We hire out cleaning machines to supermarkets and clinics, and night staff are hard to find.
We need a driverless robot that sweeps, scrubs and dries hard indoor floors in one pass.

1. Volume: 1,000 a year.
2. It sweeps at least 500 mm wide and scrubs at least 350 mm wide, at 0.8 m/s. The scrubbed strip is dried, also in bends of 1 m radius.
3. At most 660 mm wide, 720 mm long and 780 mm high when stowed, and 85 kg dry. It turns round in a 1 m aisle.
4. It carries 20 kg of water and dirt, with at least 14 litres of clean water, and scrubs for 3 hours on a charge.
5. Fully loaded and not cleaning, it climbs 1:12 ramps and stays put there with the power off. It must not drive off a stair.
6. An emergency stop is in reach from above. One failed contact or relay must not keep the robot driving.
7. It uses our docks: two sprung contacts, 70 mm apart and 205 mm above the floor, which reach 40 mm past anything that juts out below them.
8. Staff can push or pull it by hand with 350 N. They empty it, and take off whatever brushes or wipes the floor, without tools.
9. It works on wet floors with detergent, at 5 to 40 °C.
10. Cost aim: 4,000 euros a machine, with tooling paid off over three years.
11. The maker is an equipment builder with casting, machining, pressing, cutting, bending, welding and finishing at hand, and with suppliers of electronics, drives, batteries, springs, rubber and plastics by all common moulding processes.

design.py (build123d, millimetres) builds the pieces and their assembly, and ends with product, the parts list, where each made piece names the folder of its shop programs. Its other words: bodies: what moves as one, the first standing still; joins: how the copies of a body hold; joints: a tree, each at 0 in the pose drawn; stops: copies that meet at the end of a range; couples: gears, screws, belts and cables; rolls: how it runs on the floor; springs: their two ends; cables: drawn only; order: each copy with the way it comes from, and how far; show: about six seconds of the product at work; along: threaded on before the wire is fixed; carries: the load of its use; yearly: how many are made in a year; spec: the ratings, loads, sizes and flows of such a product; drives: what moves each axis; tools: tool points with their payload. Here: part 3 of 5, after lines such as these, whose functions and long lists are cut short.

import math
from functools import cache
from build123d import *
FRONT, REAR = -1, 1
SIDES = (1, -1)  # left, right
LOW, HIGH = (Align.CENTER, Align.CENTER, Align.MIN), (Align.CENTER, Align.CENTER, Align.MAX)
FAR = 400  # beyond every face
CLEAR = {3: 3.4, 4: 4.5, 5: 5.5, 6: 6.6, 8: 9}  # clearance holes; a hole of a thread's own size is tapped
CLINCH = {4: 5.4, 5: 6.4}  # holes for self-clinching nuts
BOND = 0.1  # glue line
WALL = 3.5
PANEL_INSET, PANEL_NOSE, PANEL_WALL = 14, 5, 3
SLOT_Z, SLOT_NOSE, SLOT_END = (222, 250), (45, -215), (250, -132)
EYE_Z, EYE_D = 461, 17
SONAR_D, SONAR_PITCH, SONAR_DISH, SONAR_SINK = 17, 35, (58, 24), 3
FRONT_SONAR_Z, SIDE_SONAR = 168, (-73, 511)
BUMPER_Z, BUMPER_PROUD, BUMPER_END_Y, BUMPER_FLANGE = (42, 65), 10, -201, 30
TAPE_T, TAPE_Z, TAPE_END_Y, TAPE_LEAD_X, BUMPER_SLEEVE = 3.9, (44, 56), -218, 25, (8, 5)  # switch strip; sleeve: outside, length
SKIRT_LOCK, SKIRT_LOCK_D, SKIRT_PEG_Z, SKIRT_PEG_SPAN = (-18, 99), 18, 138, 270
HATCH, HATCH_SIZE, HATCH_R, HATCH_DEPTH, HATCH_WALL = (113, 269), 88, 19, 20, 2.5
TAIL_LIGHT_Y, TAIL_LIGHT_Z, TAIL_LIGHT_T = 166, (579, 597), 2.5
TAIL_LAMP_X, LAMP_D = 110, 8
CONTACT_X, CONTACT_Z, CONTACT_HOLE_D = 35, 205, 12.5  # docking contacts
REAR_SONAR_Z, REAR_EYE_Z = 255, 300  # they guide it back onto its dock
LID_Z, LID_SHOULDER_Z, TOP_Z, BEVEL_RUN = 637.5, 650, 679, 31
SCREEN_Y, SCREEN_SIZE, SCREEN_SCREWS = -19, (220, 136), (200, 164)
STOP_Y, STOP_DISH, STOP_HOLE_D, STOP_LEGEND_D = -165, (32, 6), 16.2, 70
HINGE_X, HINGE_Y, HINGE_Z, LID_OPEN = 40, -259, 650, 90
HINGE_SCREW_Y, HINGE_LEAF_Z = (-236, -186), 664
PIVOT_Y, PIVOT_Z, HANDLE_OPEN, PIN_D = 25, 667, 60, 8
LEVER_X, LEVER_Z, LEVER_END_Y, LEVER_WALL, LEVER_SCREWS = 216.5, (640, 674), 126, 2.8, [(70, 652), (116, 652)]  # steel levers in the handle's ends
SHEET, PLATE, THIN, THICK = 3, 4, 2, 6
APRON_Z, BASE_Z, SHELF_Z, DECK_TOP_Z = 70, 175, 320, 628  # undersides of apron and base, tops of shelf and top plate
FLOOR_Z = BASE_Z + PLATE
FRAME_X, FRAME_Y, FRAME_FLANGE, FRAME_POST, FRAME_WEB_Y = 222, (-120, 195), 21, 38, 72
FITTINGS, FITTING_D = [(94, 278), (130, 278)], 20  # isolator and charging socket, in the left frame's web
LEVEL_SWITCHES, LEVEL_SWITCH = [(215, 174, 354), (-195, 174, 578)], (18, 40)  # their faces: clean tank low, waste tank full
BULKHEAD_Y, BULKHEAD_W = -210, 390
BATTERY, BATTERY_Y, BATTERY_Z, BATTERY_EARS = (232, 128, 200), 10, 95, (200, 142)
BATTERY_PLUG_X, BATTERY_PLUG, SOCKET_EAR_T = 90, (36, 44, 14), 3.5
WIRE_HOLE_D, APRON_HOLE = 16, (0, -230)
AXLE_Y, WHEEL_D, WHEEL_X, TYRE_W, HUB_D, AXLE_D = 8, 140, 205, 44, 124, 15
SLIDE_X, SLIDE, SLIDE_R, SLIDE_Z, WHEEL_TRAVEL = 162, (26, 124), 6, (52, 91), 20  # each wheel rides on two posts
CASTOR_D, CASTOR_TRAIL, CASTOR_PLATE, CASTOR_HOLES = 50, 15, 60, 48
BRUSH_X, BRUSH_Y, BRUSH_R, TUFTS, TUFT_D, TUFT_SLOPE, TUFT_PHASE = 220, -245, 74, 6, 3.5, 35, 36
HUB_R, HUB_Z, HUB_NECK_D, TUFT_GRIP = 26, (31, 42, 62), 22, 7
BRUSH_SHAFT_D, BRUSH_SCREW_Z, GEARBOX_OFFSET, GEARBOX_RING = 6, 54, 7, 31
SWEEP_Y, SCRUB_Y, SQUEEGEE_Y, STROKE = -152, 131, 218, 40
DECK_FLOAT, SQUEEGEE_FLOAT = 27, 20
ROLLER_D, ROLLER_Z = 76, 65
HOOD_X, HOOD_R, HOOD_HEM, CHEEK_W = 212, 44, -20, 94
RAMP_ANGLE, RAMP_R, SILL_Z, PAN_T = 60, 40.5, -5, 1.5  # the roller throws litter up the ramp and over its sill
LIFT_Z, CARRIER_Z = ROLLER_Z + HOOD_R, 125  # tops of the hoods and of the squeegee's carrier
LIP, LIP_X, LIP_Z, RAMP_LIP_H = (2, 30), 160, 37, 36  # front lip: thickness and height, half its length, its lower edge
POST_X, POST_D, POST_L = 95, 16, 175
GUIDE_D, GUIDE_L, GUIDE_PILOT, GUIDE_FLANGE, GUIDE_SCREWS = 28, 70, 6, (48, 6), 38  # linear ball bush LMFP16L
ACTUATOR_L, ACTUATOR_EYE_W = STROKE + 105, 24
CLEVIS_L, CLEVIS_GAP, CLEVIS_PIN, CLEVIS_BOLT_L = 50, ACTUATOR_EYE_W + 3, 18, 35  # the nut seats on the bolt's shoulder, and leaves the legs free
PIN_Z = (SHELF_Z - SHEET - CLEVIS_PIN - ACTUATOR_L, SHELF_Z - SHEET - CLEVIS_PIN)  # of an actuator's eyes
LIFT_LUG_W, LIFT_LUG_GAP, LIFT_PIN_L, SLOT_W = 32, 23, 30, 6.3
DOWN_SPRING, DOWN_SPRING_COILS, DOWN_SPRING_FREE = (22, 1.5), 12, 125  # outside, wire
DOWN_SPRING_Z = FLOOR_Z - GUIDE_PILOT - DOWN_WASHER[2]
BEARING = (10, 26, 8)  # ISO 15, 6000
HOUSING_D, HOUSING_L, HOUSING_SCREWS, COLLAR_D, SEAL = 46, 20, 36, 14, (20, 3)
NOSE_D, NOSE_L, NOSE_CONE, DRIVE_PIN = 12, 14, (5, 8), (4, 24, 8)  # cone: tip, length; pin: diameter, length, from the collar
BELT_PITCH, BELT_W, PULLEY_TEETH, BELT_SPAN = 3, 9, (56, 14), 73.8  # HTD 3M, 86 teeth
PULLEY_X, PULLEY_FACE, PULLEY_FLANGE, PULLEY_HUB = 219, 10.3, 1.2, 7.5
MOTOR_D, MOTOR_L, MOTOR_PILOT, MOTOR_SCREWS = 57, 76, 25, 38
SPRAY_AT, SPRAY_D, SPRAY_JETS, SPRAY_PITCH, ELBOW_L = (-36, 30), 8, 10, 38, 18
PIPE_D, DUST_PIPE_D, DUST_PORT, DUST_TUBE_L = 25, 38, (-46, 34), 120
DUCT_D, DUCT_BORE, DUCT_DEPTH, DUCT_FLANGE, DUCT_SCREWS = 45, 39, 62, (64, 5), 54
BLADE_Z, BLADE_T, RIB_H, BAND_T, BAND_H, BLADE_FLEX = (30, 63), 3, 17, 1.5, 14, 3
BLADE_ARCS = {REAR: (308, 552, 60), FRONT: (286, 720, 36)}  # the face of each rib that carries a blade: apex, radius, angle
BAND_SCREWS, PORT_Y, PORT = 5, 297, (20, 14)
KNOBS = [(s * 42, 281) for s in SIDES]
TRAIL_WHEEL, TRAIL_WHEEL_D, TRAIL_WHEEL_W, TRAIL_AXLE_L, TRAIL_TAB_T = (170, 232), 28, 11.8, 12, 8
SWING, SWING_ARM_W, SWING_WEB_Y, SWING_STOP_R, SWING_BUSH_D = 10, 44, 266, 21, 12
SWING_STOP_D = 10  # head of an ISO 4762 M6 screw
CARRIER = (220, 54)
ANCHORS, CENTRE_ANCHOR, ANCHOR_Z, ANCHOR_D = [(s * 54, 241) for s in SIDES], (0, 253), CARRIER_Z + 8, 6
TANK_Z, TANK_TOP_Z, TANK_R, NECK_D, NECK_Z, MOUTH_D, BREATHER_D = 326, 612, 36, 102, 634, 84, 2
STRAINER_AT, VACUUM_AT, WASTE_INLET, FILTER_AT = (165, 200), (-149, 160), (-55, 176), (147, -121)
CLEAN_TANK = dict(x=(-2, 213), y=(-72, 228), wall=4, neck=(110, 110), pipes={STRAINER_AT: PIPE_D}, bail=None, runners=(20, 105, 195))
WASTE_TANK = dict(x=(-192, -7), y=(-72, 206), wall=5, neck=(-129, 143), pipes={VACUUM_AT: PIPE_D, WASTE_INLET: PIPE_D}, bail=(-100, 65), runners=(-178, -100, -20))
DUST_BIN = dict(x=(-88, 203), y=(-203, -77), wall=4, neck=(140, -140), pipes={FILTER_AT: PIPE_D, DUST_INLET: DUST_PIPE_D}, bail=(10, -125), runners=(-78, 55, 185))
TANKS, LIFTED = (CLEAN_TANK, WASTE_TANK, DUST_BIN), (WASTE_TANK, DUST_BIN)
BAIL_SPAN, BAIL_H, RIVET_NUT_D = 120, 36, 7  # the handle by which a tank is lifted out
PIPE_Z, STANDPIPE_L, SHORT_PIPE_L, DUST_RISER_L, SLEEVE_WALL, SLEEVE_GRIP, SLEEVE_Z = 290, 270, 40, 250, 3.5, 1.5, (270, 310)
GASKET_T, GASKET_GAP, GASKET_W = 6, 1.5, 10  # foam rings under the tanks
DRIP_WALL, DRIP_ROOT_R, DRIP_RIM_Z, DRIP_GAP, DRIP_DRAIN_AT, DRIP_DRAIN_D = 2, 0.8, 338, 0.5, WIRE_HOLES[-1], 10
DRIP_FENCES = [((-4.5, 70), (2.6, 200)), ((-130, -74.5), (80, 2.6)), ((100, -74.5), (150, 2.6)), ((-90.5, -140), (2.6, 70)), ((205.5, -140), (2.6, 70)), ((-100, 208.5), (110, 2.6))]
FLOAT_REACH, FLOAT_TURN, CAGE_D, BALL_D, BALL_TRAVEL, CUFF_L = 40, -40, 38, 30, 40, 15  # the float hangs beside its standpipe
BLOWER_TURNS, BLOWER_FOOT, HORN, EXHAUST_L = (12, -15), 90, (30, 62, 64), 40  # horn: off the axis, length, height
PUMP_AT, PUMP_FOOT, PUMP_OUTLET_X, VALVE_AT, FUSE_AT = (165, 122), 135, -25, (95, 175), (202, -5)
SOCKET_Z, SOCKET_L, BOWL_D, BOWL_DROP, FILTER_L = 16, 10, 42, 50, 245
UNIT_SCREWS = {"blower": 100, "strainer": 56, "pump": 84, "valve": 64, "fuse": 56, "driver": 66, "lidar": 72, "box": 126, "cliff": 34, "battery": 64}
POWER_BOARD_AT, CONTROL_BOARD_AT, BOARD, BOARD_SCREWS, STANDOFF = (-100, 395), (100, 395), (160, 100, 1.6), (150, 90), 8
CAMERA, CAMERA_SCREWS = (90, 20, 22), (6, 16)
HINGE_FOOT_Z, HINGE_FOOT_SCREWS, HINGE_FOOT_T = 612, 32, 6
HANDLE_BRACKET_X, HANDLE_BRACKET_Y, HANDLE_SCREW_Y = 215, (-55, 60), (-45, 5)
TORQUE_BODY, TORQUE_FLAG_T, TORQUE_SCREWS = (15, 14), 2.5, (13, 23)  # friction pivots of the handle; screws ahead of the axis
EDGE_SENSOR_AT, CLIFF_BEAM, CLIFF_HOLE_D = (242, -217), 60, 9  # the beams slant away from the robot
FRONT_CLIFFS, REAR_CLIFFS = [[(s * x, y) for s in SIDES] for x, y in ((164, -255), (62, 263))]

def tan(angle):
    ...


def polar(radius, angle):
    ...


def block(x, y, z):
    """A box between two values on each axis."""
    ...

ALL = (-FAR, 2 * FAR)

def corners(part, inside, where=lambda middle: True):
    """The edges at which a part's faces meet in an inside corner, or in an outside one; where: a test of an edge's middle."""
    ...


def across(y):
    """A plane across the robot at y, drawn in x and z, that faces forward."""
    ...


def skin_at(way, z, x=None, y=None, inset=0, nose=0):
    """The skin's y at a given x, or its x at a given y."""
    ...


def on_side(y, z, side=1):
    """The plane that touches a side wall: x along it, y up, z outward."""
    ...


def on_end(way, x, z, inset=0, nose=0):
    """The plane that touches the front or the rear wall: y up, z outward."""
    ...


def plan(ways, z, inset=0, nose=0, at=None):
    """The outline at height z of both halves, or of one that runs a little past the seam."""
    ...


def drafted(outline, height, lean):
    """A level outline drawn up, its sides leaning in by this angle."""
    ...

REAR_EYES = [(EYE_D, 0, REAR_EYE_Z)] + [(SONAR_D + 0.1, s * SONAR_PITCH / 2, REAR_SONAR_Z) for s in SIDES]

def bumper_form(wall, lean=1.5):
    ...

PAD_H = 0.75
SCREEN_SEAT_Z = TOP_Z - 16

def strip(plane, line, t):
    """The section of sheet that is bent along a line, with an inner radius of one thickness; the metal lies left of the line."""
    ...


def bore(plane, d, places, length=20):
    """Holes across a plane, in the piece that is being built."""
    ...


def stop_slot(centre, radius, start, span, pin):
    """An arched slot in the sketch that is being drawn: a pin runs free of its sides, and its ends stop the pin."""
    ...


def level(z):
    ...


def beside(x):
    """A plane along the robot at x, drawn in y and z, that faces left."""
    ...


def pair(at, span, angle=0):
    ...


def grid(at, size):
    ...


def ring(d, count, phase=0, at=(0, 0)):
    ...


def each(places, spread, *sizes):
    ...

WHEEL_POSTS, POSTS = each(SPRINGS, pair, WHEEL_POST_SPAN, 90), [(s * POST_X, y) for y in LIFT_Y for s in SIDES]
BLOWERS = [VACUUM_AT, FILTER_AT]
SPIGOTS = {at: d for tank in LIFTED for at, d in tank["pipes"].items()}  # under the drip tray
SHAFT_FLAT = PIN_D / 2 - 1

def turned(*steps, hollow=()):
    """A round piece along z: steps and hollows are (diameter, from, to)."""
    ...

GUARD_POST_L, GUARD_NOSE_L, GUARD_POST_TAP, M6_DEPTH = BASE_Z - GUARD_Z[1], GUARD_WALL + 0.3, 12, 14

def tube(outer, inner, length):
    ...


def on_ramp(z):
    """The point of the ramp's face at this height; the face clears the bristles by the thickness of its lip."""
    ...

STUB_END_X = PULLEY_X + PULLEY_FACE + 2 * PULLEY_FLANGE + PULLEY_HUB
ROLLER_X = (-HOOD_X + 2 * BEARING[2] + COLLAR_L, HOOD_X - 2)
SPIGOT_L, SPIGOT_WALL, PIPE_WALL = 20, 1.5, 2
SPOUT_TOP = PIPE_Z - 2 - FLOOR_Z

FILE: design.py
def make_dust_duct():  # the sweep deck's tube slides in it
    steps = (DUCT_D, -PLATE, 0), (DUCT_FLANGE[0], 0, DUCT_FLANGE[1]), (DUCT_D, DUCT_FLANGE[1], DUCT_DEPTH + 8), (DUST_PIPE_D, DUCT_DEPTH + 8, SPOUT_TOP)
    with BuildPart() as duct:
        add(turned(*steps, hollow=[(DUST_PIPE_D - 2 * PIPE_WALL, -PLATE, SPOUT_TOP), (DUCT_BORE, -PLATE, DUCT_DEPTH)]))
        bore(Plane.XY, CLEAR[4], pair((0, 0), DUCT_SCREWS, 90))
    return duct.part


def make_guide_post():
    return turned((POST_D, 0, POST_L), hollow=[(6, 0, M6_DEPTH)])


def make_shelf_clevis():
    half, high = CLEVIS_GAP / 2 + SHEET, CLEVIS_PIN + 9
    with BuildPart() as clevis:
        extrude(strip(Plane.YZ, [(-half, high), (-half, 0), (half, 0), (half, high)], SHEET), amount=CLEVIS_L / 2, both=True)
        chamfer(clevis.edges().filter_by(Axis.Y).group_by(Axis.Z)[-1], 6)
        bore(Plane.XZ, SLOT_W, [(0, CLEVIS_PIN)], 2 * half)
    return clevis.part


def lift_lug(foot, travel):
    """Hangs on an actuator's pin by the top of its slot; once the floor carries the load, the pin runs on down the slot."""
    pin = PIN_Z[0] - foot
    with BuildPart() as lug:
        with BuildSketch(across(SHEET / 2)):
            Trapezoid(LIFT_LUG_W, pin + 9, 83, align=(Align.CENTER, Align.MIN))
            with Locations((0, pin - travel / 2)):
                SlotOverall(travel + 6, SLOT_W, rotation=90, mode=Mode.SUBTRACT)
        extrude(amount=SHEET)
    return lug.part


def make_deck_lug():
    return lift_lug(LIFT_Z, DECK_FLOAT)


def make_carrier_lug():
    return lift_lug(CARRIER_Z, SQUEEGEE_FLOAT)


def down_spring(foot):
    outer, wire = DOWN_SPRING
    return tube(outer, outer - 2 * wire, DOWN_SPRING_Z - foot)


def make_scrub_spring():
    return down_spring(LIFT_Z)


def make_squeegee_spring():
    return down_spring(CARRIER_Z)


# ---------------------------------------------------------------- squeegee
SQUEEGEE_TOP = BLADE_Z[1] + SHEET
SWING_ARM_TOP = CARRIER_Z - THICK - 3
BAND_SCREW_Z = BLADE_Z[1] - RIB_H / 2


def blade_centre(way):
    return 0, BLADE_ARCS[way][0] - BLADE_ARCS[way][1]


def band_planes(way, out):
    """A plane at each screw, that far off the rib, which faces away from it."""
    _, radius, angle = BLADE_ARCS[way]
    turns = [90 + (angle - 3) * (k / (BAND_SCREWS - 1) - 0.5) for k in range(BAND_SCREWS)]
    return [Plane(Vector(*blade_centre(way), BAND_SCREW_Z) + Vector(polar(radius + way * out, a)), (0, 0, 1), Vector(polar(way, a))) for a in turns]


def layer_radii(way, out, t):
    return sorted(BLADE_ARCS[way][1] + way * v for v in (out, out + t))


def layer(way, out, t, z, hole, past=0):
    """A rolled strip of the squeegee, that far off its rib."""
    inner, angle = layer_radii(way, out, t)[0], BLADE_ARCS[way][2] + past
    with BuildPart() as piece:
        with BuildSketch(Plane(blade_centre(way), polar(1, 90 - angle / 2), polar(1, -angle / 2))):
            with Locations((inner, z[0])):
                Rectangle(t, z[1] - z[0], align=(Align.MIN, Align.MIN))
        revolve(axis=Axis(blade_centre(way), (0, 0, 1)), revolution_arc=angle)
        with Locations(*[plane.location for plane in band_planes(way, out)]):
            Cylinder(hole / 2, 10, mode=Mode.SUBTRACT)
    return piece.part


RIB_Z, BAND_Z = (BLADE_Z[1] - RIB_H, BLADE_Z[1]), (BAND_SCREW_Z - BAND_H / 2, BAND_SCREW_Z + BAND_H / 2)
BLADE_PAST, BLADE_SLOTS, BLADE_SLOT = 1.5, (-13, -7, 0, 7, 13), (6, 5)


def make_rear_rib():
    return layer(REAR, -PLATE, PLATE, RIB_Z, 4)


def make_front_rib():
    return layer(FRONT, -PLATE, PLATE, RIB_Z, 4)


def slotted_blade(way, past=0):
    """Its holes are open upward, so that it is trimmed to the floor under its band and let down as it wears."""
    with BuildPart() as blade:
        add(layer(way, 0, BLADE_T, BLADE_Z, CLEAR[4], past))
        with Locations(*[plane.location for plane in band_planes(way, 0)]):
            Box(RIB_H, CLEAR[4], 10, align=(Align.MIN, Align.CENTER, Align.CENTER), mode=Mode.SUBTRACT)
    return blade.part


def make_rear_blade():
    return slotted_blade(REAR, BLADE_PAST)


def make_front_blade():
    with BuildPart() as blade:
        add(slotted_blade(FRONT))
        with Locations(*[Location((*blade_centre(FRONT), BLADE_Z[0]), a) * Location((0, BLADE_ARCS[FRONT][1])) for a in BLADE_SLOTS]):
            Box(BLADE_SLOT[0], 12, 2 * BLADE_SLOT[1], mode=Mode.SUBTRACT)  # water passes here
    return blade.part


def make_rear_band():
    return layer(REAR, BLADE_T, BAND_T, BAND_Z, CLEAR[4])


def make_front_band():
    return layer(FRONT, BLADE_T, BAND_T, BAND_Z, CLEAR[4])


def make_squeegee_plate():
    with BuildPart() as plate:
        with BuildSketch(level(BLADE_Z[1])):
            with Locations(blade_centre(REAR)):
                Circle(BLADE_ARCS[REAR][1] + BLADE_T + 1)
            with Locations(blade_centre(FRONT)):
                Circle(BLADE_ARCS[FRONT][1] - BLADE_T - 3, mode=Mode.SUBTRACT)
            with Locations((0, SQUEEGEE_Y)):
                Rectangle(2 * 276, FAR, align=(Align.CENTER, Align.MIN), mode=Mode.INTERSECT)
            with Locations((0, KNOBS[0][1] + 2)):
                RectangleRounded(2 * KNOBS[0][0] + 26, 24, 6)
            with Locations(*[(s * (TRAIL_WHEEL[0] + 5), TRAIL_WHEEL[1] + 12) for s in SIDES]):
                RectangleRounded(30, 54, 6)
            with Locations((0, PORT_Y)):
                SlotOverall(*PORT, mode=Mode.SUBTRACT)
        extrude(amount=SHEET)
    return plate.part


TRAIL_AXLE_Z, TRAIL_BORE = BLADE_Z[0] + BLADE_FLEX + TRAIL_WHEEL_D / 2, 6.1


def make_wheel_tab():
    with BuildPart() as tab:
        with BuildSketch(Plane.YZ) as shape:
            with Locations((0, BLADE_Z[1])):
                Rectangle(20, BLADE_Z[1] - TRAIL_AXLE_Z + 9, align=(Align.CENTER, Align.MAX))
            fillet(shape.vertices().group_by(Axis.Y)[0], 8)
        extrude(amount=TRAIL_TAB_T / 2, both=True)
        bore(Plane.YZ, 5, [(0, TRAIL_AXLE_Z)])
    return tab.part


def make_trail_wheel():
    return turned((TRAIL_WHEEL_D, 0, TRAIL_WHEEL_W), hollow=[(TRAIL_BORE, 0, TRAIL_WHEEL_W)])


SWING_AT, SWING_STOP = (0, SQUEEGEE_Y), (0, SQUEEGEE_Y + SWING_STOP_R)


def make_carrier():
    with BuildPart() as carrier:
        with BuildSketch(top := level(CARRIER_Z)):
            with Locations((0, SQUEEGEE_Y + 3)):
                RectangleRounded(*CARRIER, 12)
        extrude(amount=-THICK)
        bore(top, CLEAR[6], POSTS[4:])
        bore(top, 6, [SWING_AT, SWING_STOP])
        bore(top, ANCHOR_D, ANCHORS)
    return carrier.part


def make_swing_arm():
    under, toe = SWING_ARM_TOP - PLATE, KNOBS[0][1] + 12
    with BuildPart() as arm:
        extrude(strip(Plane.YZ, [(SQUEEGEE_Y - 15, under), (SWING_WEB_Y - PLATE, under), (SWING_WEB_Y - PLATE, SQUEEGEE_TOP), (toe, SQUEEGEE_TOP)], PLATE), amount=SWING_ARM_W / 2, both=True)
        fillet(arm.edges().filter_by(Axis.Z).group_by(Axis.Y)[0], 14)
        with BuildSketch(level(SQUEEGEE_TOP)):
            with Locations((0, KNOBS[0][1] + 1)):
                RectangleRounded(2 * KNOBS[0][0] + 22, 22, 6)
        extrude(amount=PLATE)
        bore(level(SQUEEGEE_TOP), PIPE_D + 7, [(0, PORT_Y)], 10)
        bore(level(SQUEEGEE_TOP), 7, KNOBS, 10)  # clears the studs' flanges
        bore(level(under), SWING_BUSH_D + 0.2, [SWING_AT], 10)
        bore(level(under), ANCHOR_D, [CENTRE_ANCHOR], 10)
        with BuildSketch(level(under)):
            stop_slot(SWING_AT, SWING_STOP_R, 90 - SWING, 2 * SWING, SWING_STOP_D)
        extrude(amount=PLATE, mode=Mode.SUBTRACT)
    return arm.part


THRUST_T = 3
SWING_BUSH_L = 2 * THRUST_T + PLATE + 0.2


def make_swing_bush():
    return turned((26, 0, 3), (SWING_BUSH_D, 3, 3 + SWING_BUSH_L), hollow=[(CLEAR[6], 0, 3 + SWING_BUSH_L)])


CENTRING_WIRE, CENTRING_COILS, CENTRING_FREE = 1.8, 13, 56
HOOK_REACH = (ANCHOR_D + CENTRING_WIRE) / 2  # each hook goes round its post, and bears on the far side
CENTRING_SPRING = (12, CENTRING_WIRE, math.dist(ANCHORS[0], CENTRE_ANCHOR) + 2 * HOOK_REACH)  # outside, wire, fitted length


def make_centring_spring():
    outer, wire, length = CENTRING_SPRING
    return tube(outer, outer - 2 * wire, length)


# ---------------------------------------------------------------- tanks
def tank_form(tank, wall):
    (x0, x1), (y0, y1) = tank["x"], tank["y"]
    with BuildSketch(level(TANK_Z + wall)) as outline:
        with Locations(((x0 + x1) / 2, (y0 + y1) / 2)):
            RectangleRounded(x1 - x0 - 2 * wall, y1 - y0 - 2 * wall, TANK_R - wall)
    with BuildPart() as form:
        add(drafted(outline.sketch, TANK_TOP_Z - TANK_Z - 2 * wall, 0.6))
        fillet(form.faces().filter_by(Plane.XY).edges(), 8 - wall)
        with Locations((*tank["neck"], TANK_TOP_Z - 10)):
            Cone(NECK_D / 2 - wall - 2, NECK_D / 2 - wall - 3, NECK_Z - TANK_TOP_Z + 10 - wall, align=LOW)
        fillet(form.faces().sort_by(Axis.Z)[-1].edges(), 6 - wall)
        fillet([e for e in form.edges() if e.is_closed and abs(e.center().Z - TANK_TOP_Z + wall) < 0.1], 2 + wall)
    return form.part

def tank(which):
    with BuildPart() as piece:
        add(tank_form(which, 0))
        add(tank_form(which, which["wall"]), mode=Mode.SUBTRACT)
        bore(level(NECK_Z), MOUTH_D, [which["neck"]])
        for at, d in which["pipes"].items():
            bore(level(TANK_Z), d, [at], 3 * which["wall"])
        if which["bail"]:
            bore(level(TANK_TOP_Z), RIVET_NUT_D, pair(which["bail"], BAIL_SPAN), 3 * which["wall"])
    return piece.part


def make_clean_tank():
    return tank(CLEAN_TANK)


def make_waste_tank():
    return tank(WASTE_TANK)


def make_dust_bin():
    return tank(DUST_BIN)


def make_standpipe():
    return tube(PIPE_D, PIPE_D - 2 * PIPE_WALL, STANDPIPE_L)


def make_short_pipe():
    return tube(PIPE_D, PIPE_D - 2 * PIPE_WALL, SHORT_PIPE_L)


def make_exhaust_pipe():
    return tube(PIPE_D, PIPE_D - 2 * PIPE_WALL, EXHAUST_L)


def make_dust_riser():
    return tube(DUST_PIPE_D, DUST_PIPE_D - 2 * PIPE_WALL, DUST_RISER_L)


def gasket(pipe):
    """Drawn at its free thickness; the tank that stands on it squeezes it by a third."""
    return tube(pipe + 2 * (GASKET_GAP + GASKET_W), pipe + 2 * GASKET_GAP, GASKET_T)


def make_tank_gasket():
    return gasket(PIPE_D)


def make_dust_gasket():
    return gasket(DUST_PIPE_D)


DRIP_FLOOR_Z = SHELF_Z + DRIP_WALL


def drip_form(wall):
    """The room inside the drip tray's rim, one wall wider; the rim leans out, and guides the tanks to their places."""
    (left, right), (front, rear), grow = (WASTE_TANK["x"][0], CLEAN_TANK["x"][1]), (DUST_BIN["y"][0], CLEAN_TANK["y"][1]), 2 * (wall + DRIP_GAP)
    with BuildSketch(level(DRIP_FLOOR_Z - wall)) as floor:
        with Locations(((left + right) / 2, (front + rear) / 2)):
            RectangleRounded(right - left + grow, rear - front + grow, TANK_R - 12 + grow / 2)
    with BuildPart() as form:
        add(drafted(floor.sketch, DRIP_RIM_Z - DRIP_FLOOR_Z + wall, -2))
        fillet(form.faces().sort_by(Axis.Z)[0].edges(), DRIP_WALL / 2 + wall)
    return form.part


def make_drip_tray():
    """Catches what is spilt round the tanks, and carries the spigots that the waste tank and the bin stand over."""
    with BuildPart() as tray:
        add(drip_form(DRIP_WALL))
        add(drip_form(0), mode=Mode.SUBTRACT)
        with BuildSketch(level(DRIP_FLOOR_Z)):  # fences for the sides that the rim doesn't guide
            for at, size in DRIP_FENCES:
                with Locations(at):
                    Rectangle(*size)
        extrude(amount=DRIP_RIM_Z - DRIP_FLOOR_Z, taper=2)
        for at, d in {**SPIGOTS, DRIP_DRAIN_AT: DRIP_DRAIN_D}.items():
            with Locations((*at, PIPE_Z)):
                Cone(d / 2 - 0.3, d / 2, SHELF_Z - PIPE_Z, align=LOW)
                Cone(d / 2 - PIPE_WALL - 0.2, d / 2 - PIPE_WALL + 0.12, DRIP_FLOOR_Z - PIPE_Z, align=LOW, mode=Mode.SUBTRACT)
        fillet(corners(tray.part, inside=True), DRIP_ROOT_R)
        for (front, rear), runners in [(tank["y"], tank["runners"]) for tank in TANKS]:  # the tanks stand on runners
            with BuildSketch(level(DRIP_FLOOR_Z)):
                with Locations(*[(x, (front + rear) / 2) for x in runners]):
                    Rectangle(2, rear - front - 30)
            extrude(amount=TANK_Z - DRIP_FLOOR_Z, taper=2)
        bore(level(SHELF_Z), PIPE_D + 2, [STRAINER_AT], 2 * DRIP_WALL + 1)
    return tray.part


def make_tank_cap():
    with BuildPart() as cap:
        Cylinder(MOUTH_D / 2 + 7, 3, align=LOW)
        Cone(MOUTH_D / 2 - 0.3, MOUTH_D / 2 + 0.6, 12, align=HIGH)
        Cone(MOUTH_D / 2 - 2.9, MOUTH_D / 2 - 3.2, 12, align=HIGH, mode=Mode.SUBTRACT)
        with BuildSketch(level(3)):
            SlotOverall(50, 3.5)
        extrude(amount=9, taper=2)
    return cap.part


def make_filler_cap():
    with BuildPart() as cap:
        add(make_tank_cap())
        bore(Plane.XY, BREATHER_D, [(0, MOUTH_D / 4)], 8)  # lets air in as the pump draws
    return cap.part


def board():
    with BuildPart() as bare:
        with BuildSketch():
            RectangleRounded(*BOARD[:2], 3)
        extrude(amount=BOARD[2])
        bore(Plane.XY, 3.2, grid((0, 0), BOARD_SCREWS))
    return bare.part


def make_power_board():
    return board()


def make_control_board():
    return board()


# ---------------------------------------------------------------- standard parts
BUTTON_HEAD = {3: (5.7, 1.65, 2), 4: (7.6, 2.2, 2.5), 5: (9.5, 2.75, 3), 6: (10.5, 3.3, 4)}  # ISO 7380: head, height, key
CAP_HEAD = {6: (10, 6, 5)}  # ISO 4762


def socket(z, across_flats, depth):
    with BuildSketch(level(z)) as hexagon:
        RegularPolygon(across_flats / 2, 6, major_radius=False)
    extrude(hexagon.sketch, amount=-depth, mode=Mode.SUBTRACT)


@cache
def make_button_screw(d, length):
    head, high, key = BUTTON_HEAD[d]
    with BuildPart() as screw:
        Cylinder(head / 2, high, align=LOW)
        chamfer(screw.edges().sort_by(Axis.Z)[-1], 0.7 * high)
        Cylinder(d / 2, length, align=HIGH)
        socket(high, key, 0.7 * high)
    return screw.part


@cache
def make_cap_screw(d, length):
    head, high, key = CAP_HEAD[d]
    with BuildPart() as screw:
        Cylinder(head / 2, high, align=LOW)
        Cylinder(d / 2, length, align=HIGH)
        socket(high, key, high / 2)
    return screw.part


@cache
def make_set_screw(d, length):
    with BuildPart() as screw:
        Cylinder(d / 2, length, align=HIGH)
        socket(0, d / 2, d / 2)
    return screw.part


@cache
def make_tapping_screw(length):
    with BuildPart() as screw:
        Cylinder(3.3, 2.6, align=LOW)
        chamfer(screw.edges().sort_by(Axis.Z)[-1], 1)
        Cylinder(1.75, length, align=HIGH)
    return screw.part


@cache
def make_nut(d, across_flats, high):
    with BuildPart() as nut:
        with BuildSketch():
            RegularPolygon(across_flats / 2, 6, major_radius=False)
            Circle(d / 2, mode=Mode.SUBTRACT)
        extrude(amount=high)
    return nut.part


@cache
def stack(*steps, hollow=()):
    """A bought round part: steps and hollows are (diameter, from, to)."""
    with BuildPart() as part:
        for rows, mode in ((steps, Mode.ADD), (hollow, Mode.SUBTRACT)):
            for d, low, high in rows:
                with Locations((0, 0, low)):
                    Cylinder(d / 2, high - low, align=LOW, mode=mode)
    return part.part


def make_washer(outer, inner, t):
    return stack((outer, 0, t), hollow=((inner, 0, t),))


def make_pin(d, length):
    return stack((d, 0, length))


def make_bearing_outer_ring():
    return make_washer(BEARING[1], 15.3, BEARING[2])


def make_bearing_inner_ring():
    return make_washer(15.1, BEARING[0], BEARING[2])


def make_guide_bush():
    """Its flange stands on z = 0, and its pilot points down through the plate."""
    flange, t = GUIDE_FLANGE
    with BuildPart() as bush:
        add(stack((GUIDE_D, -GUIDE_PILOT, GUIDE_L - GUIDE_PILOT), (flange, 0, t), hollow=((POST_D + 0.06, -GUIDE_PILOT, GUIDE_L),)))
        bore(Plane.XY, CLEAR[4], ring(GUIDE_SCREWS, 4, 45), 2 * t)
    return bush.part


@cache
def make_flange_nut():  # ISO 7043, M5
    with BuildPart() as nut:
        add(make_nut(5, 8, 6.2))
        add(make_washer(11.8, 5, 1))
    return nut.part


def make_rivet_nut():  # as set in a wall of 4 to 5
    return stack((10, 0, 1), (RIVET_NUT_D, -18, 0), (9.5, -6.5, -5), hollow=((5, -16, 1),))


def make_bail():
    with BuildPart() as bail:
        with BuildSketch(Plane.XZ) as arch:
            Rectangle(BAIL_SPAN - 12, BAIL_H, align=(Align.CENTER, Align.MIN))
            Rectangle(BAIL_SPAN - 26, BAIL_H - 8, align=(Align.CENTER, Align.MIN), mode=Mode.SUBTRACT)
            fillet([v for v in arch.vertices() if v.Y > 1], 10)
        extrude(amount=9, both=True)
        with Locations(*pair((0, 0), BAIL_SPAN)):
            Box(18, 18, 5, align=LOW)
        bore(Plane.XY, CLEAR[5], pair((0, 0), BAIL_SPAN), 10)
    return bail.part


def sleeve(pipe):
    return tube(pipe + 2 * SLEEVE_WALL, pipe - SLEEVE_GRIP, SLEEVE_Z[1] - SLEEVE_Z[0])


def make_pipe_sleeve():
    return sleeve(PIPE_D)


def make_dust_sleeve():
    return sleeve(DUST_PIPE_D)


def make_clinch_nut(d):
    return stack((CLINCH[d], -0.9, 0), ({4: 7.9, 5: 8.7}[d], 0, 2), hollow=((d, -0.9, 2),))


def make_weld_stud():  # ISO 13918 PT
    return stack((6.5, 0, 1), (4.5, 1, 2), (5, 2, 12))


def make_standoff():
    with BuildPart() as standoff:
        add(make_nut(3, 5.5, STANDOFF))
        add(stack((3, -6, 2)))
    return standoff.part


def make_thumb_screw():
    return stack((8, 0, 6), (16, 6, 9.5), (4, -8, 0))


def make_skirt_screw():
    with BuildPart() as screw:
        add(stack((SKIRT_LOCK_D - 1.5, 0, 12.5), (5, -8, 0)))
        with Locations((0, 0, 12.5)):
            Box(2, 11, 5, mode=Mode.SUBTRACT)
    return screw.part


def make_skirt_knob():
    """Stands out of its well, so that fingers can turn it."""
    return stack((SKIRT_LOCK_D - 1.5, 0, 23), (5, -8, 0))


def make_skirt_switch():
    return stack((16, 0, 3), (12, -16, 0))


def make_star_knob():
    with BuildPart() as knob:
        with BuildSketch(level(8)):  # DIN 6336
            Circle(12.5)
            with PolarLocations(14, 7):
                Circle(3.5, mode=Mode.SUBTRACT)
        extrude(amount=8)
        add(stack((12, 0, 8)))
        bore(Plane.XY, 5, [(0, 0)], 18)
    return knob.part


def make_shoulder_screw(length):  # ISO 7379
    with BuildPart() as screw:
        add(stack((10, length, length + 4.5), (6, 0, length), (3.9, -2.4, 0), (5, -9.5, -2.4)))
        socket(length + 4.5, 3, 2.4)
    return screw.part


def make_spring_anchor(high):
    return stack((9, 0, 2), (ANCHOR_D, -PLATE, high + 6.2), (9, high + 6.2, high + 7.5))


def make_grommet():
    return stack((WIRE_HOLE_D + 0.3, -PLATE - 1, 0), (WIRE_HOLE_D + 3, 0, 1.5), hollow=((WIRE_HOLE_D - 2, -PLATE - 1, 1.5),))


def make_foot():
    with BuildPart() as foot:
        Cone(5.05, 6, LID_Z - DECK_TOP_Z, align=HIGH)
    return foot.part


# ---------------------------------------------------------------- bought units
SHOULDER_X = SLIDE_X + SLIDE[0] / 2
HUB_MIDDLE = WHEEL_X - SHOULDER_X  # a hub motor's origin is the shoulder of its axle
AXLE_FLAT = AXLE_D / 2 - 1


def make_hub_stator():
    with BuildPart() as stator:
        with BuildSketch(level(HUB_MIDDLE)):
            Circle(52)
            with PolarLocations(44, 27):
                Rectangle(18, 4, mode=Mode.SUBTRACT)
        extrude(amount=12, both=True)
        add(stack((AXLE_D - 0.03, -SLIDE[0] - 1, HUB_MIDDLE + 19), (22, 0, HUB_MIDDLE - 22.3), (20, HUB_MIDDLE - 12.8, HUB_MIDDLE + 12.8)))
        add(block(ALL, (-10, -AXLE_FLAT), (-SLIDE[0] - 1, 0)), mode=Mode.SUBTRACT)
        add(stack((8.5, -SLIDE[0] - 1, HUB_MIDDLE)), mode=Mode.SUBTRACT)
    return stator.part


def make_hub_rotor():
    low, high = HUB_MIDDLE - TYRE_W / 2, HUB_MIDDLE + TYRE_W / 2
    with BuildPart() as rotor:
        add(stack((HUB_D, low, high + 1), hollow=((HUB_D - 26, high - 2, high + 1),)))
        with Locations((0, 0, high - 2)):
            Cone(36, 32, 5, align=LOW)
            with PolarLocations(42, 6):
                Box(16, 3, 2.5, align=LOW)
        with Locations((0, 0, high + 1)):
            with PolarLocations(HUB_D / 2 - 7, 6):
                Cylinder(3.5, 2, align=LOW)
        add(stack((44, high + 2.4, high + 3), hollow=((41, 0, FAR),)), mode=Mode.SUBTRACT)
        add(stack((105, HUB_MIDDLE - 13, HUB_MIDDLE + 13), (AXLE_D + 0.05, low, HUB_MIDDLE + 19.3)), mode=Mode.SUBTRACT)
    return rotor.part


def make_tyre():
    with BuildPart() as tyre:
        with Locations((0, 0, HUB_MIDDLE)):
            Cylinder(WHEEL_D / 2, TYRE_W)
            fillet(tyre.edges().filter_by(GeomType.CIRCLE), 6)
            Cylinder(HUB_D / 2, TYRE_W, mode=Mode.SUBTRACT)
    return tyre.part


CASTOR_AXLE = (CASTOR_TRAIL, CASTOR_D / 2 - APRON_Z)


def make_castor_plate():
    with BuildPart() as plate:
        with BuildSketch():
            RectangleRounded(CASTOR_PLATE, CASTOR_PLATE, 5)
        extrude(amount=-2)
        add(stack((36, -5.9, -2), (8, -12.1, -2), (12, -14, -12.1)))
        bore(Plane.XY, CLEAR[5], grid((0, 0), (CASTOR_HOLES, CASTOR_HOLES)), 5)
    return plate.part


def make_castor_fork():
    y, z = CASTOR_AXLE
    with BuildPart() as fork:
        with BuildSketch(Plane.YZ):
            Polygon((-14, -10), (y - 7, z - 5), (y + 7, z - 5), (y + 7, z + 8), (14, -10), align=None)
        extrude(amount=14, both=True)
        add(block((-12, 12), ALL, (-FAR, -12)), mode=Mode.SUBTRACT)
        add(stack((40, -12, -6)))
        bore(Plane.XY, 8.2, [(0, 0)], 26)
        with Locations(Plane.YZ * Location(CASTOR_AXLE)):
            Cylinder(3, 33)
    return fork.part


def make_castor_wheel():
    with BuildPart() as wheel:
        with Locations(Plane.YZ * Location(CASTOR_AXLE)):
            Cylinder(CASTOR_D / 2, 20)
            fillet(wheel.edges().filter_by(GeomType.CIRCLE), 4)
            Cylinder(7, 23.6)
            Cylinder(3.05, 24, mode=Mode.SUBTRACT)
    return wheel.part


def make_brush_motor():
    with BuildPart() as motor:
        with Locations((0, GEARBOX_OFFSET, 0)):
            add(stack((37, 0, 24), (34.5, 24, 70), (10, 70, 73)))
        add(stack((12, -6, 0)))
        bore(Plane.XY, BRUSH_SHAFT_D + 0.06, [(0, 0)], 12)
        bore(Plane.XY, 3, ring(GEARBOX_RING, 3, 90, (0, GEARBOX_OFFSET)), 10)
    return motor.part


def make_brush_shaft():
    with BuildPart() as shaft:
        add(stack((BRUSH_SHAFT_D, -24, 5.9)))
        add(block(ALL, (BRUSH_SHAFT_D / 2 - 0.5, 5), (-24, -12)), mode=Mode.SUBTRACT)
    return shaft.part


def make_tuft():
    return stack((TUFT_D, -TUFT_GRIP, math.hypot(1, tan(TUFT_SLOPE)) * (BRUSH_R - HUB_R)))


def make_roller_motor():
    with BuildPart() as motor:
        add(stack((MOTOR_D, 0, 12), (MOTOR_D - 2, 12, MOTOR_L - 12), (MOTOR_D, MOTOR_L - 12, MOTOR_L), (MOTOR_PILOT, -2, 0)))
        add(stack((6.06, -2, MOTOR_L - 5), (27, 14, MOTOR_L - 14)), mode=Mode.SUBTRACT)
        bore(Plane.XY, 4, ring(MOTOR_SCREWS, 4, 45), 16)
    return motor.part


def make_roller_rotor():
    return stack((6, HOOD_X - STUB_END_X, MOTOR_L - 5.2), (26, 14.2, MOTOR_L - 14.2))


def pitch_radius(teeth):
    return teeth * BELT_PITCH / (2 * math.pi)


PULLEY_SCREW_Z = PULLEY_FACE + 2 * PULLEY_FLANGE + PULLEY_HUB / 2
PULLEY_HUBS, PULLEY_BORES = (24, 16), (BEARING[0], 6)


def make_pulley(k):
    radius, top = pitch_radius(PULLEY_TEETH[k]) - 0.38, PULLEY_FACE + 2 * PULLEY_FLANGE
    with BuildPart() as pulley:
        with BuildSketch():
            Circle(radius)
            with PolarLocations(radius - 0.3, PULLEY_TEETH[k]):
                Circle(1, mode=Mode.SUBTRACT)
        extrude(amount=top)
        for low in (0, top - PULLEY_FLANGE) * k:  # the small one has flanges
            add(stack((2 * radius + 5, low, low + PULLEY_FLANGE)))
        add(stack((PULLEY_HUBS[k], top, top + PULLEY_HUB)))
        bore(Plane.XY, PULLEY_BORES[k], [(0, 0)], 60)
        bore(across(PULLEY_HUBS[k] / 2), 4, [(0, PULLEY_SCREW_Z)], PULLEY_HUBS[k])
    return pulley.part


def make_belt():
    with BuildPart() as belt:
        for grow, mode in ((0.8, Mode.ADD), (-0.38, Mode.SUBTRACT)):
            big, small = (pitch_radius(n) + grow for n in PULLEY_TEETH)
            lean = math.degrees(math.asin((big - small) / BELT_SPAN))
            (ax, ay), (bx, by) = polar(big, lean), polar(small, lean)
            with BuildSketch():
                with BuildLine():
                    ThreePointArc((-ax, ay), (0, -big), (ax, ay))
                    Line((ax, ay), (bx, BELT_SPAN + by))
                    ThreePointArc((bx, BELT_SPAN + by), (0, BELT_SPAN + small), (-bx, BELT_SPAN + by))
                    Line((-bx, BELT_SPAN + by), (-ax, ay))
                make_face()
            extrude(amount=BELT_W / 2, both=True, mode=mode)
        run = (Vector(bx, BELT_SPAN + by) - Vector(ax, ay)).normalized()
        teeth = [Vector(ax, ay) + run * (BELT_PITCH * k) for k in range(4, round(BELT_SPAN / BELT_PITCH) - 2)]
        with Locations(*[(s * p.X, p.Y) for p in teeth for s in SIDES]):  # the teeth in the pulleys are left out
            Cylinder(0.9, BELT_W)
    return belt.part


def make_roller(rows):
    length, journal = ROLLER_X[1] - ROLLER_X[0], HOOD_X + PLATE + 0.8 - ROLLER_X[0]
    with BuildPart() as roller:
        with BuildSketch():
            with PolarLocations(ROLLER_D / 4, rows):
                Rectangle(ROLLER_D / 2, 4)
            Circle(ROLLER_D / 2, mode=Mode.INTERSECT)
            Circle(18)
        extrude(amount=length)
        add(stack((BEARING[1] + 4, length, journal - 1.5), (COLLAR_D, length, journal), (BEARING[0] - 0.03, journal, journal + BEARING[2])))  # its core flings water off the bearing
        bore(Plane.XY, NOSE_D + 0.2, [(0, 0)], 2 * (NOSE_L + NOSE_CONE[1] + 2))
        Cone(NOSE_D / 2 + 4, NOSE_D / 2, 4, align=LOW, mode=Mode.SUBTRACT)
        slot, deep = DRIVE_PIN[0] / 2 + 0.025, DRIVE_PIN[2] + 4
        for plane in (Plane.YZ, Plane.XZ):  # crossed slots, flared so that the drive pin finds one
            with BuildSketch(plane):
                Polygon((-8, 0), (8, 0), (slot, 5.5), (slot, deep), (-slot, deep), (-slot, 5.5), align=None)
            extrude(amount=DRIVE_PIN[1] / 2 + 1, both=True, mode=Mode.SUBTRACT)
    return roller.part


def actuator_eye(width):
    with Locations(Plane.XZ):
        Cylinder(8, width)
        Cylinder(3.05, width, mode=Mode.SUBTRACT)


def make_actuator():
    with BuildPart() as case:
        with BuildSketch(level(-12)):
            with Locations((18, 0)):
                SlotOverall(70, 34)
        extrude(amount=-28)
        add(stack((14, -12, -5), (26, -130, -40)))
        with Locations((35, 0, -40)):
            Cylinder(16, 65, align=HIGH)
        actuator_eye(ACTUATOR_EYE_W)
        add(stack((14.1, -130, -125), (20.1, -125, -115 + STROKE)), mode=Mode.SUBTRACT)
    return case.part


def make_actuator_rod():
    with BuildPart() as rod:
        top = ACTUATOR_L - 115 + STROKE
        add(stack((14, 5, top), (20, top - 10, top)))
        actuator_eye(LIFT_LUG_GAP - 2)
    return rod.part


def footed(span, width, *solids, angle=0):
    """A unit on a 2 mm foot with two holes for M4."""
    with BuildPart() as unit:
        with BuildSketch():
            RectangleRounded(span + 12, width, 4, rotation=angle)
        extrude(amount=THIN)
        add(list(solids))
        bore(Plane.XY, CLEAR[4], pair((0, 0), span, angle), 2 * THIN)
    return unit.part


def case(length, width, high, fins=0):
    with BuildPart() as box:
        with BuildSketch():
            RectangleRounded(length, width, 4)
        extrude(amount=high)
        if fins:
            with Locations((0, 0, high)):
                with GridLocations((length - 16) / fins, 0, fins, 1):
                    Box(5, width, 12, mode=Mode.SUBTRACT)
    return box.part


HORN_ROOT = Plane((HORN[0], 0, HORN[2]), (1, 0, 0), (0, 1, 0)).location


def make_blower():
    with BuildPart() as blower:
        add(footed(UNIT_SCREWS["blower"], 20, stack((64, 0, 45), (88, 45, 84), (PIPE_D, 84, SPOUT_TOP)), angle=BLOWER_FOOT))
        add(HORN_ROOT * stack((PIPE_D, 0, HORN[1])))
        add([stack((PIPE_D - 4, 50, SPOUT_TOP), (76, 50, 78)), HORN_ROOT * stack((PIPE_D - 4, 0, HORN[1]))], mode=Mode.SUBTRACT)
    return blower.part


def port(way, root):
    """A push-in socket for 6 mm tube that points this way, from so far off a unit's middle."""
    return Plane((0, 0, SOCKET_Z), z_dir=way).location * stack((11, 0, root + SOCKET_L), hollow=((4, root, root + SOCKET_L),))


def make_elbow():
    branch = Plane((0, 0, ELBOW_L), z_dir=(0, 1, 0)).location
    with BuildPart() as elbow:
        add([stack((13, 0, ELBOW_L + 6)), branch * stack((11, 0, ELBOW_L))])
        add([stack((SPRAY_D - 0.1, 0, 12), (5, 12, ELBOW_L + 2.5)), branch * stack((4, 0, ELBOW_L))], mode=Mode.SUBTRACT)
    return elbow.part


def make_strainer():
    """Its bowl hangs under the base plate, and screws off by hand."""
    body = stack((BOWL_D, -BOWL_DROP, 30), (PIPE_D, 30, SPOUT_TOP))
    with BuildPart() as strainer:
        add(footed(UNIT_SCREWS["strainer"], 20, body, port((0, -1, 0), BOWL_D / 2)))
        add(stack((PIPE_D - 4, 0, SPOUT_TOP), (BOWL_D - 6, 3 - BOWL_DROP, 0)), mode=Mode.SUBTRACT)
        bore(across(-15), 4, [(0, SOCKET_Z)], 15)
    return strainer.part


PUMP_HEAD = 34


def make_pump():
    outlet = Location((PUMP_OUTLET_X, 0, PUMP_HEAD)) * make_washer(11, 4, SOCKET_L)
    return footed(UNIT_SCREWS["pump"], 20, case(64, 44, PUMP_HEAD), stack((36, PUMP_HEAD, 88)), port((0, 1, 0), 22), outlet, angle=PUMP_FOOT)


def make_water_valve():
    return footed(UNIT_SCREWS["valve"], 24, case(32, 24, 24), stack((22, 20, 50)), *[port((s, 0, 0), 16) for s in SIDES])


def make_fuse_holder():
    return footed(UNIT_SCREWS["fuse"], 24, case(24, 42, 26), angle=90)


def make_roller_driver():
    return footed(UNIT_SCREWS["driver"], 60, case(62, 52, 30, 5), angle=90)


def make_computer():
    return footed(UNIT_SCREWS["box"], 100, case(126, 110, 38, 10), angle=90)


def make_wheel_driver():
    return footed(UNIT_SCREWS["box"], 97, case(100, 110, 32, 8), angle=90)


def make_cliff_sensor():
    """Hung from above, it looks out of its slanted face; its lead rises through the sheet in a boss."""
    with BuildPart() as body:
        with BuildSketch(Plane.YZ):
            Polygon((-7, 0), (7, 0), (7, 10), (7 - 10 / tan(CLIFF_BEAM), 20), (-7, 20), align=None)
        extrude(amount=11, both=True)
    return footed(UNIT_SCREWS["cliff"], 14, body.part, stack((CLIFF_HOLE_D - 0.6, -5, 0)))


def make_level_switch():
    d, length = LEVEL_SWITCH
    return stack((d, -length, 0))


def make_lidar():
    with BuildPart() as lidar:
        with Locations((0, 15)):
            add(footed(UNIT_SCREWS["lidar"], 16))
        add(case(58, 58, SLOT_Z[0] - FLOOR_Z - 1))
        with Locations((0, 0, SLOT_Z[0] - FLOOR_Z - 1)):
            Cone(26, 24, 24, align=LOW)
    return lidar.part


def make_edge_sensor():
    with BuildPart() as sensor:
        add(case(14, 18, 42))
        bore(Plane.XY, 4, [(0, 0)], 16)
    return sensor.part


def make_battery():
    with BuildPart() as pack:
        add(case(*BATTERY))
        chamfer(pack.faces().sort_by(Axis.Z)[0].edges(), 2)
        with BuildSketch(level(BASE_Z - BATTERY_Z)):
            with GridLocations(BATTERY_EARS[0], 0, 2, 1):
                RectangleRounded(24, BATTERY_EARS[1] + 9, 4)
        extrude(amount=-SHEET)
        bore(level(BASE_Z - BATTERY_Z), CLEAR[4], grid((0, 0), BATTERY_EARS))
        with Locations((BATTERY_PLUG_X, 0, BATTERY[2])):
            Box(*BATTERY_PLUG, align=LOW)  # power, charge and data plug
        chamfer(pack.faces().sort_by(Axis.Z)[-1].edges(), 2)
    return pack.part


BATTERY_SOCKET_H = SHELF_Z - SHEET - BATTERY_Z - BATTERY[2] - 2


def make_battery_socket():
    """Hangs under the shelf; the pack's plug mates with it as the pack is pushed up."""
    length, width, high = BATTERY_PLUG
    with BuildPart() as body:
        add(case(length + 8, width + 8, BATTERY_SOCKET_H))
        add(case(14, UNIT_SCREWS["battery"] + 12, SOCKET_EAR_T))
        with Locations((0, 0, BATTERY_SOCKET_H + 2 - high)):
            Box(length + 1, width + 1, high, align=LOW, mode=Mode.SUBTRACT)
        bore(Plane.XY, CLEAR[4], pair((0, 0), UNIT_SCREWS["battery"], 90), 2 * SOCKET_EAR_T)
    return body.part


def make_cuff():
    """Goes over the end of a pipe at z = 0, and over the spigot of what it carries."""
    return stack((PIPE_D + 5, -CUFF_L, 4), hollow=((PIPE_D - 0.8, -CUFF_L, 0), (PIPE_D, 0, 4)))


SEAT_D = PIPE_D - 2 * PIPE_WALL
BALL_Z = -math.sqrt(BALL_D**2 - SEAT_D**2) / 2 - BALL_TRAVEL  # at rest, under the top of the standpipe


def make_float_valve():
    """A return bend turns the suction port downward; the ball rises in the cage under it, and shuts it."""
    foot = BALL_Z - BALL_D / 2
    with BuildPart() as valve:
        with Locations((FLOAT_REACH, 0, foot)):
            add(stack((CAGE_D, -2, 4 - foot), hollow=((BALL_D + 2, 0, -foot), (SEAT_D, -foot, 4 - foot))))
            with PolarLocations(CAGE_D / 2 - 2, 8, 22.5):
                Box(8, 9, -foot - 4, align=LOW, mode=Mode.SUBTRACT)
        with BuildSketch(level(4)):
            Circle(PIPE_D / 2)
            Circle(SEAT_D / 2, mode=Mode.SUBTRACT)
        revolve(axis=Axis((FLOAT_REACH / 2, 0, 4), (0, 1, 0)), revolution_arc=180)
        add(make_washer(PIPE_D, SEAT_D, 4))
    return valve.part


def make_float_ball():
    with BuildPart() as ball:
        Sphere(BALL_D / 2)
    return ball.part


def make_dust_filter():
    with BuildPart() as cartridge:
        with BuildSketch(level(4)):
            Polygon(*[polar(21 - 6 * (k % 2), 7.5 * k) for k in range(48)], align=None)
        extrude(amount=FILTER_L - 4)
        add(stack((PIPE_D, 0, 4), (42.5, 4, 8)))
        add(stack((SEAT_D, 0, FILTER_L - 6)), mode=Mode.SUBTRACT)
    return cartridge.part


def make_depth_camera():
    with BuildPart() as camera:
        Box(*CAMERA, align=HIGH)
        fillet(camera.edges().filter_by(Axis.X), 2)
        for s in SIDES:
            bore(beside(s * CAMERA[0] / 2), 3, [(0, -depth) for depth in CAMERA_SCREWS], 12)
        with GridLocations(19, 0, 3, 1):
            Cylinder(4.5, 1.6, mode=Mode.SUBTRACT)
    return camera.part


def make_eye_camera():
    return stack((EYE_D - 0.8, 0, PANEL_WALL), (28, -16, 0), hollow=((9, 1.5, PANEL_WALL),))


def make_sonar():
    return stack((SONAR_D, -6, 0), (SONAR_D - 3, -16, -6))


def make_lamp():
    return stack((LAMP_D, -12, 0))


def make_dock_contact():
    return stack((24, 0, 2), (12, -14, 0))


def make_bumper_switch():
    with BuildPart() as tape:
        add(bumper_form(WALL + BOND))
        add(block(ALL, (-FAR, TAPE_END_Y), TAPE_Z), mode=Mode.INTERSECT)
        add(drafted(plan([FRONT], BUMPER_Z[1], WALL + BOND + TAPE_T - BUMPER_PROUD, at=BUMPER_Z[0]), 20, 1.5), mode=Mode.SUBTRACT)
    return tape.part


def make_screen():
    with BuildPart() as screen:
        with BuildSketch(level(TOP_Z - 0.3)):
            RectangleRounded(SCREEN_SIZE[0] - 0.6, SCREEN_SIZE[1] - 0.6, 1.5)
        extrude(amount=-WALL)
        add(block((-118, 118), (-75, 75), (SCREEN_SEAT_Z - 6, TOP_Z - WALL - 0.2)))
        with BuildSketch(level(SCREEN_SEAT_Z)):
            with GridLocations(SCREEN_SCREWS[0], 0, 2, 1):
                RectangleRounded(14, SCREEN_SCREWS[1] + 12, 3)
        extrude(amount=-1.5)
        bore(level(SCREEN_SEAT_Z), 4, grid((0, 0), SCREEN_SCREWS), 4)
    return screen.part


STOP_SEAT_Z, STOP_TRAVEL, STOP_TOP_Z = TOP_Z - STOP_DISH[1], 4, 700


def make_stop_body():
    return stack((20, 0, 5), (16, -12, 0), (15, -30, -12), hollow=((13.3, -2, 5),))


def make_stop_head():
    with BuildPart() as head:
        with Locations((0, 0, 9)):
            Cone(9.5, 11.5, STOP_TOP_Z - STOP_SEAT_Z - 9, align=LOW)
        fillet(head.edges().sort_by(Axis.Z)[-1], 2.5)
        add(stack((13.1, 2.2, 9)))
    return head.part


def make_stop_legend():
    return make_washer(STOP_LEGEND_D, STOP_DISH[0] + 2, 0.5)


def make_push_button():
    return stack((22, 0, 1.5), (14.5, 1.5, 2), (19, -14, 0), (17, -28, -14))


def make_isolator():
    with BuildPart() as switch:
        add(stack((27, 0, 3), (FITTING_D, -18, 0)))
        Box(6, 24, 11, align=LOW)
    return switch.part


def make_charge_socket():
    with BuildPart() as plug:
        add(stack((27, 0, 3), (FITTING_D, -18, 10), hollow=((16, 0, 10),)))
        with PolarLocations(4, 3):
            Cylinder(1.2, 7, align=LOW)
    return plug.part


HINGE_PEG_D, HINGE_PEG_R = 4, 9
HINGE_PEG = polar(HINGE_PEG_R, -math.degrees(math.asin((5 + HINGE_PEG_D / 2) / HINGE_PEG_R)) - LID_OPEN)


def make_hinge_fixed_leaf():
    back, foot = BULKHEAD_Y - HINGE_Y, HINGE_FOOT_Z - HINGE_Z
    with BuildPart() as leaf:
        with BuildSketch(beside(-8)):
            Polygon((0, -5), (back - 17, -5), (back - 17, foot), (back - 6, foot), (back - 6, 4), (0, 4), align=None)
            Circle(5)
        extrude(amount=12)
        add(block((-22, 22), (back - HINGE_FOOT_T, back), (foot - 6, foot + 6)))
        bore(Plane.YZ, 5.05, [(0, 0)])
        bore(across(back), CLEAR[4], pair((0, foot), HINGE_FOOT_SCREWS), 14)
    return leaf.part


def make_hinge_moving_leaf():
    seat, reach = HINGE_LEAF_Z - HINGE_Z, HINGE_SCREW_Y[1] - HINGE_Y
    with BuildPart() as leaf:
        with BuildSketch(beside(4.2)):
            Polygon((0, -4), (reach, seat - 3), (reach, seat), (16, seat), (0, 4), align=None)
            Circle(5)
            SlotCenterPoint(Vector(HINGE_PEG) / 2, (0, 0), 2 * HINGE_PEG_D)
        extrude(amount=4)
        add(block((4.2, 20), (HINGE_SCREW_Y[0] - HINGE_Y - 6, HINGE_SCREW_Y[1] - HINGE_Y + 6), (seat - 3, seat)))
        with BuildSketch(beside(4.2)):
            Circle(2.5)
        extrude(amount=-12)
        bore(beside(4.2), HINGE_PEG_D, [HINGE_PEG], 9)
        bore(level(seat), 4, [(14, y - HINGE_Y) for y in HINGE_SCREW_Y], 8)
    return leaf.part


def make_torque_housing():
    """It lies on the bracket at z = 0, with its flag toward +x."""
    d, length = TORQUE_BODY
    with BuildPart() as housing:
        with BuildSketch():
            with Locations((TORQUE_SCREWS[1] / 2, 0)):
                SlotCenterToCenter(TORQUE_SCREWS[1], 11)
        extrude(amount=TORQUE_FLAG_T)
        add(stack((d, 0, length)))
        bore(Plane.XY, PIN_D + 0.04, [(0, 0)], 2 * length - 4)
        bore(Plane.XY, CLEAR[4], [(x, 0) for x in TORQUE_SCREWS], 2 * TORQUE_FLAG_T)
    return housing.part


def make_torque_shaft():
    tip = HANDLE_BRACKET_X - PLATE - LEVER_X - THICK + 0.3
    with BuildPart() as shaft:
        add(stack((PIN_D, tip, TORQUE_BODY[1] - 2.1)))
        add(block(ALL, (SHAFT_FLAT, PIN_D), (tip, tip + THICK + 0.5)), mode=Mode.SUBTRACT)
    return shaft.part


# ---------------------------------------------------------------- places
def up(at, z, turn=0):
    return Location((*at, z), turn)


def down(at, z):
    return Location((*at, z), (180, 0, 0))


def sideways(way, x, y, z):
    """A place whose z points left (1) or right (-1), and whose y points up."""
    return Plane((x, y, z), (0, way, 0), (way, 0, 0)).location


def outward(side, x, y, z):
    return sideways(side, side * x, y, z)


def inward(side, x, y, z):
    return sideways(-side, side * x, y, z)


def endways(way, x, y, z):
    """A place whose z points to the front or the rear, and whose y points up."""
    return Plane((x, y, z), (-way, 0, 0), (0, way, 0)).location


def raised(place, z, at=(0, 0)):
    return place * Location((*at, z))


DECK_Y = (SWEEP_Y, SCRUB_Y)
DRIVE_X, BEARINGS_X = -HOOD_X - PLATE, -HOOD_X + 2 * BEARING[2]
MOTOR_Z = ROLLER_Z + BELT_SPAN
PIN_WAYS, LUG_Y = (FRONT, REAR, REAR), (LIFT_LUG_GAP + SHEET) / 2
POST_FEET = [(LIFT_Z, THIN), (LIFT_Z, THIN), (CARRIER_Z, THICK)]  # the height and thickness of what each pair of posts stands on
FLOATS = (DECK_FLOAT, DECK_FLOAT, SQUEEGEE_FLOAT)
SWING_BUSH_Z = CARRIER_Z - THICK - SWING_BUSH_L - 3
TRAIL_TAB_X = TRAIL_WHEEL[0] + TRAIL_AXLE_L / 2  # its inner face
STANDPIPES, VALVE_Z, FILTER_Z = [VACUUM_AT, WASTE_INLET], TANK_Z + STANDPIPE_L, TANK_Z + SHORT_PIPE_L
BALL_PLACE = raised(up(VACUUM_AT, VALVE_Z, FLOAT_TURN), BALL_Z, (FLOAT_REACH, 0))
BAIL_BOLTS = each([tank["bail"] for tank in LIFTED], pair, BAIL_SPAN)
SILL = Vector(0, SWEEP_Y, ROLLER_Z) + Vector(0, *on_ramp(SILL_Z))
RAMP = Plane(SILL, (1, 0, 0), (0, *polar(1, RAMP_ANGLE + 90))).location * Location((0, -RAMP_LIP_H))
LEVEL_PLACES = [inward(s, s * x, y, z) for s, (x, y, z) in zip(SIDES, LEVEL_SWITCHES)]

FITTING_PLACES = [outward(1, FRAME_X + SHEET, *at) for at in FITTINGS]
CLIFF_PLACES = [down(at, APRON_Z) for at in FRONT_CLIFFS] + [down(at, BASE_Z) * Rotation(0, 0, 180) for at in REAR_CLIFFS]
REAR_SONARS = [endways(REAR, x, skin_at(REAR, z, x=x), z) for _, x, z in REAR_EYES[1:]]
REAR_EYE_PLANE = on_end(REAR, 0, REAR_EYE_Z, WALL + 2 * BOND)
TORQUE_PLACES = [Plane((s * (HANDLE_BRACKET_X - PLATE), PIVOT_Y, PIVOT_Z), (0, -1, 0), (-s, 0, 0)).location for s in SIDES]
HATCH_PLANE = on_side(*HATCH)
HATCH_PLACE = HATCH_PLANE.location
SIDE_SONARS = [on_side(*SIDE_SONAR, s).location for s in SIDES]
CONTACTS = [on_end(REAR, s * CONTACT_X, CONTACT_Z).location for s in SIDES]
EYE_PLANE = on_end(FRONT, 0, EYE_Z, PANEL_INSET + PANEL_WALL + BOND, PANEL_NOSE)
TAIL_LAMP = (skin_at(REAR, sum(TAIL_LIGHT_Z) / 2, x=TAIL_LAMP_X + LAMP_D / 2, inset=WALL / 2), sum(TAIL_LIGHT_Z) / 2)
SPRING_ENDS = [  # one hook lies on the other at the middle post
    [Vector(*a, ANCHOR_Z - s * CENTRING_WIRE / 2) + (Vector(a) - Vector(b)).normalized() * HOOK_REACH for a, b in ((at, CENTRE_ANCHOR), (CENTRE_ANCHOR, at))]
    for s, at in zip(SIDES, ANCHORS)
]
BOARD_Y = BULKHEAD_Y - STANDOFF
ELBOW = sideways(-1, DRIVE_X - 2, SCRUB_Y + SPRAY_AT[0], ROLLER_Z + SPRAY_AT[1])
FLIP = Rotation(180, 0, 0)
BLOWER_PLACES = [up(at, FLOOR_Z, turn) for at, turn in zip(BLOWERS, BLOWER_TURNS)]
HORN_END = raised(BLOWER_PLACES[0] * HORN_ROOT, HORN[1])
SLEEVE_L, PAD_Z = SLEEVE_Z[1] - SLEEVE_Z[0], BUMPER_Z[1] + PAD_H - BUMPER_SLEEVE[1]
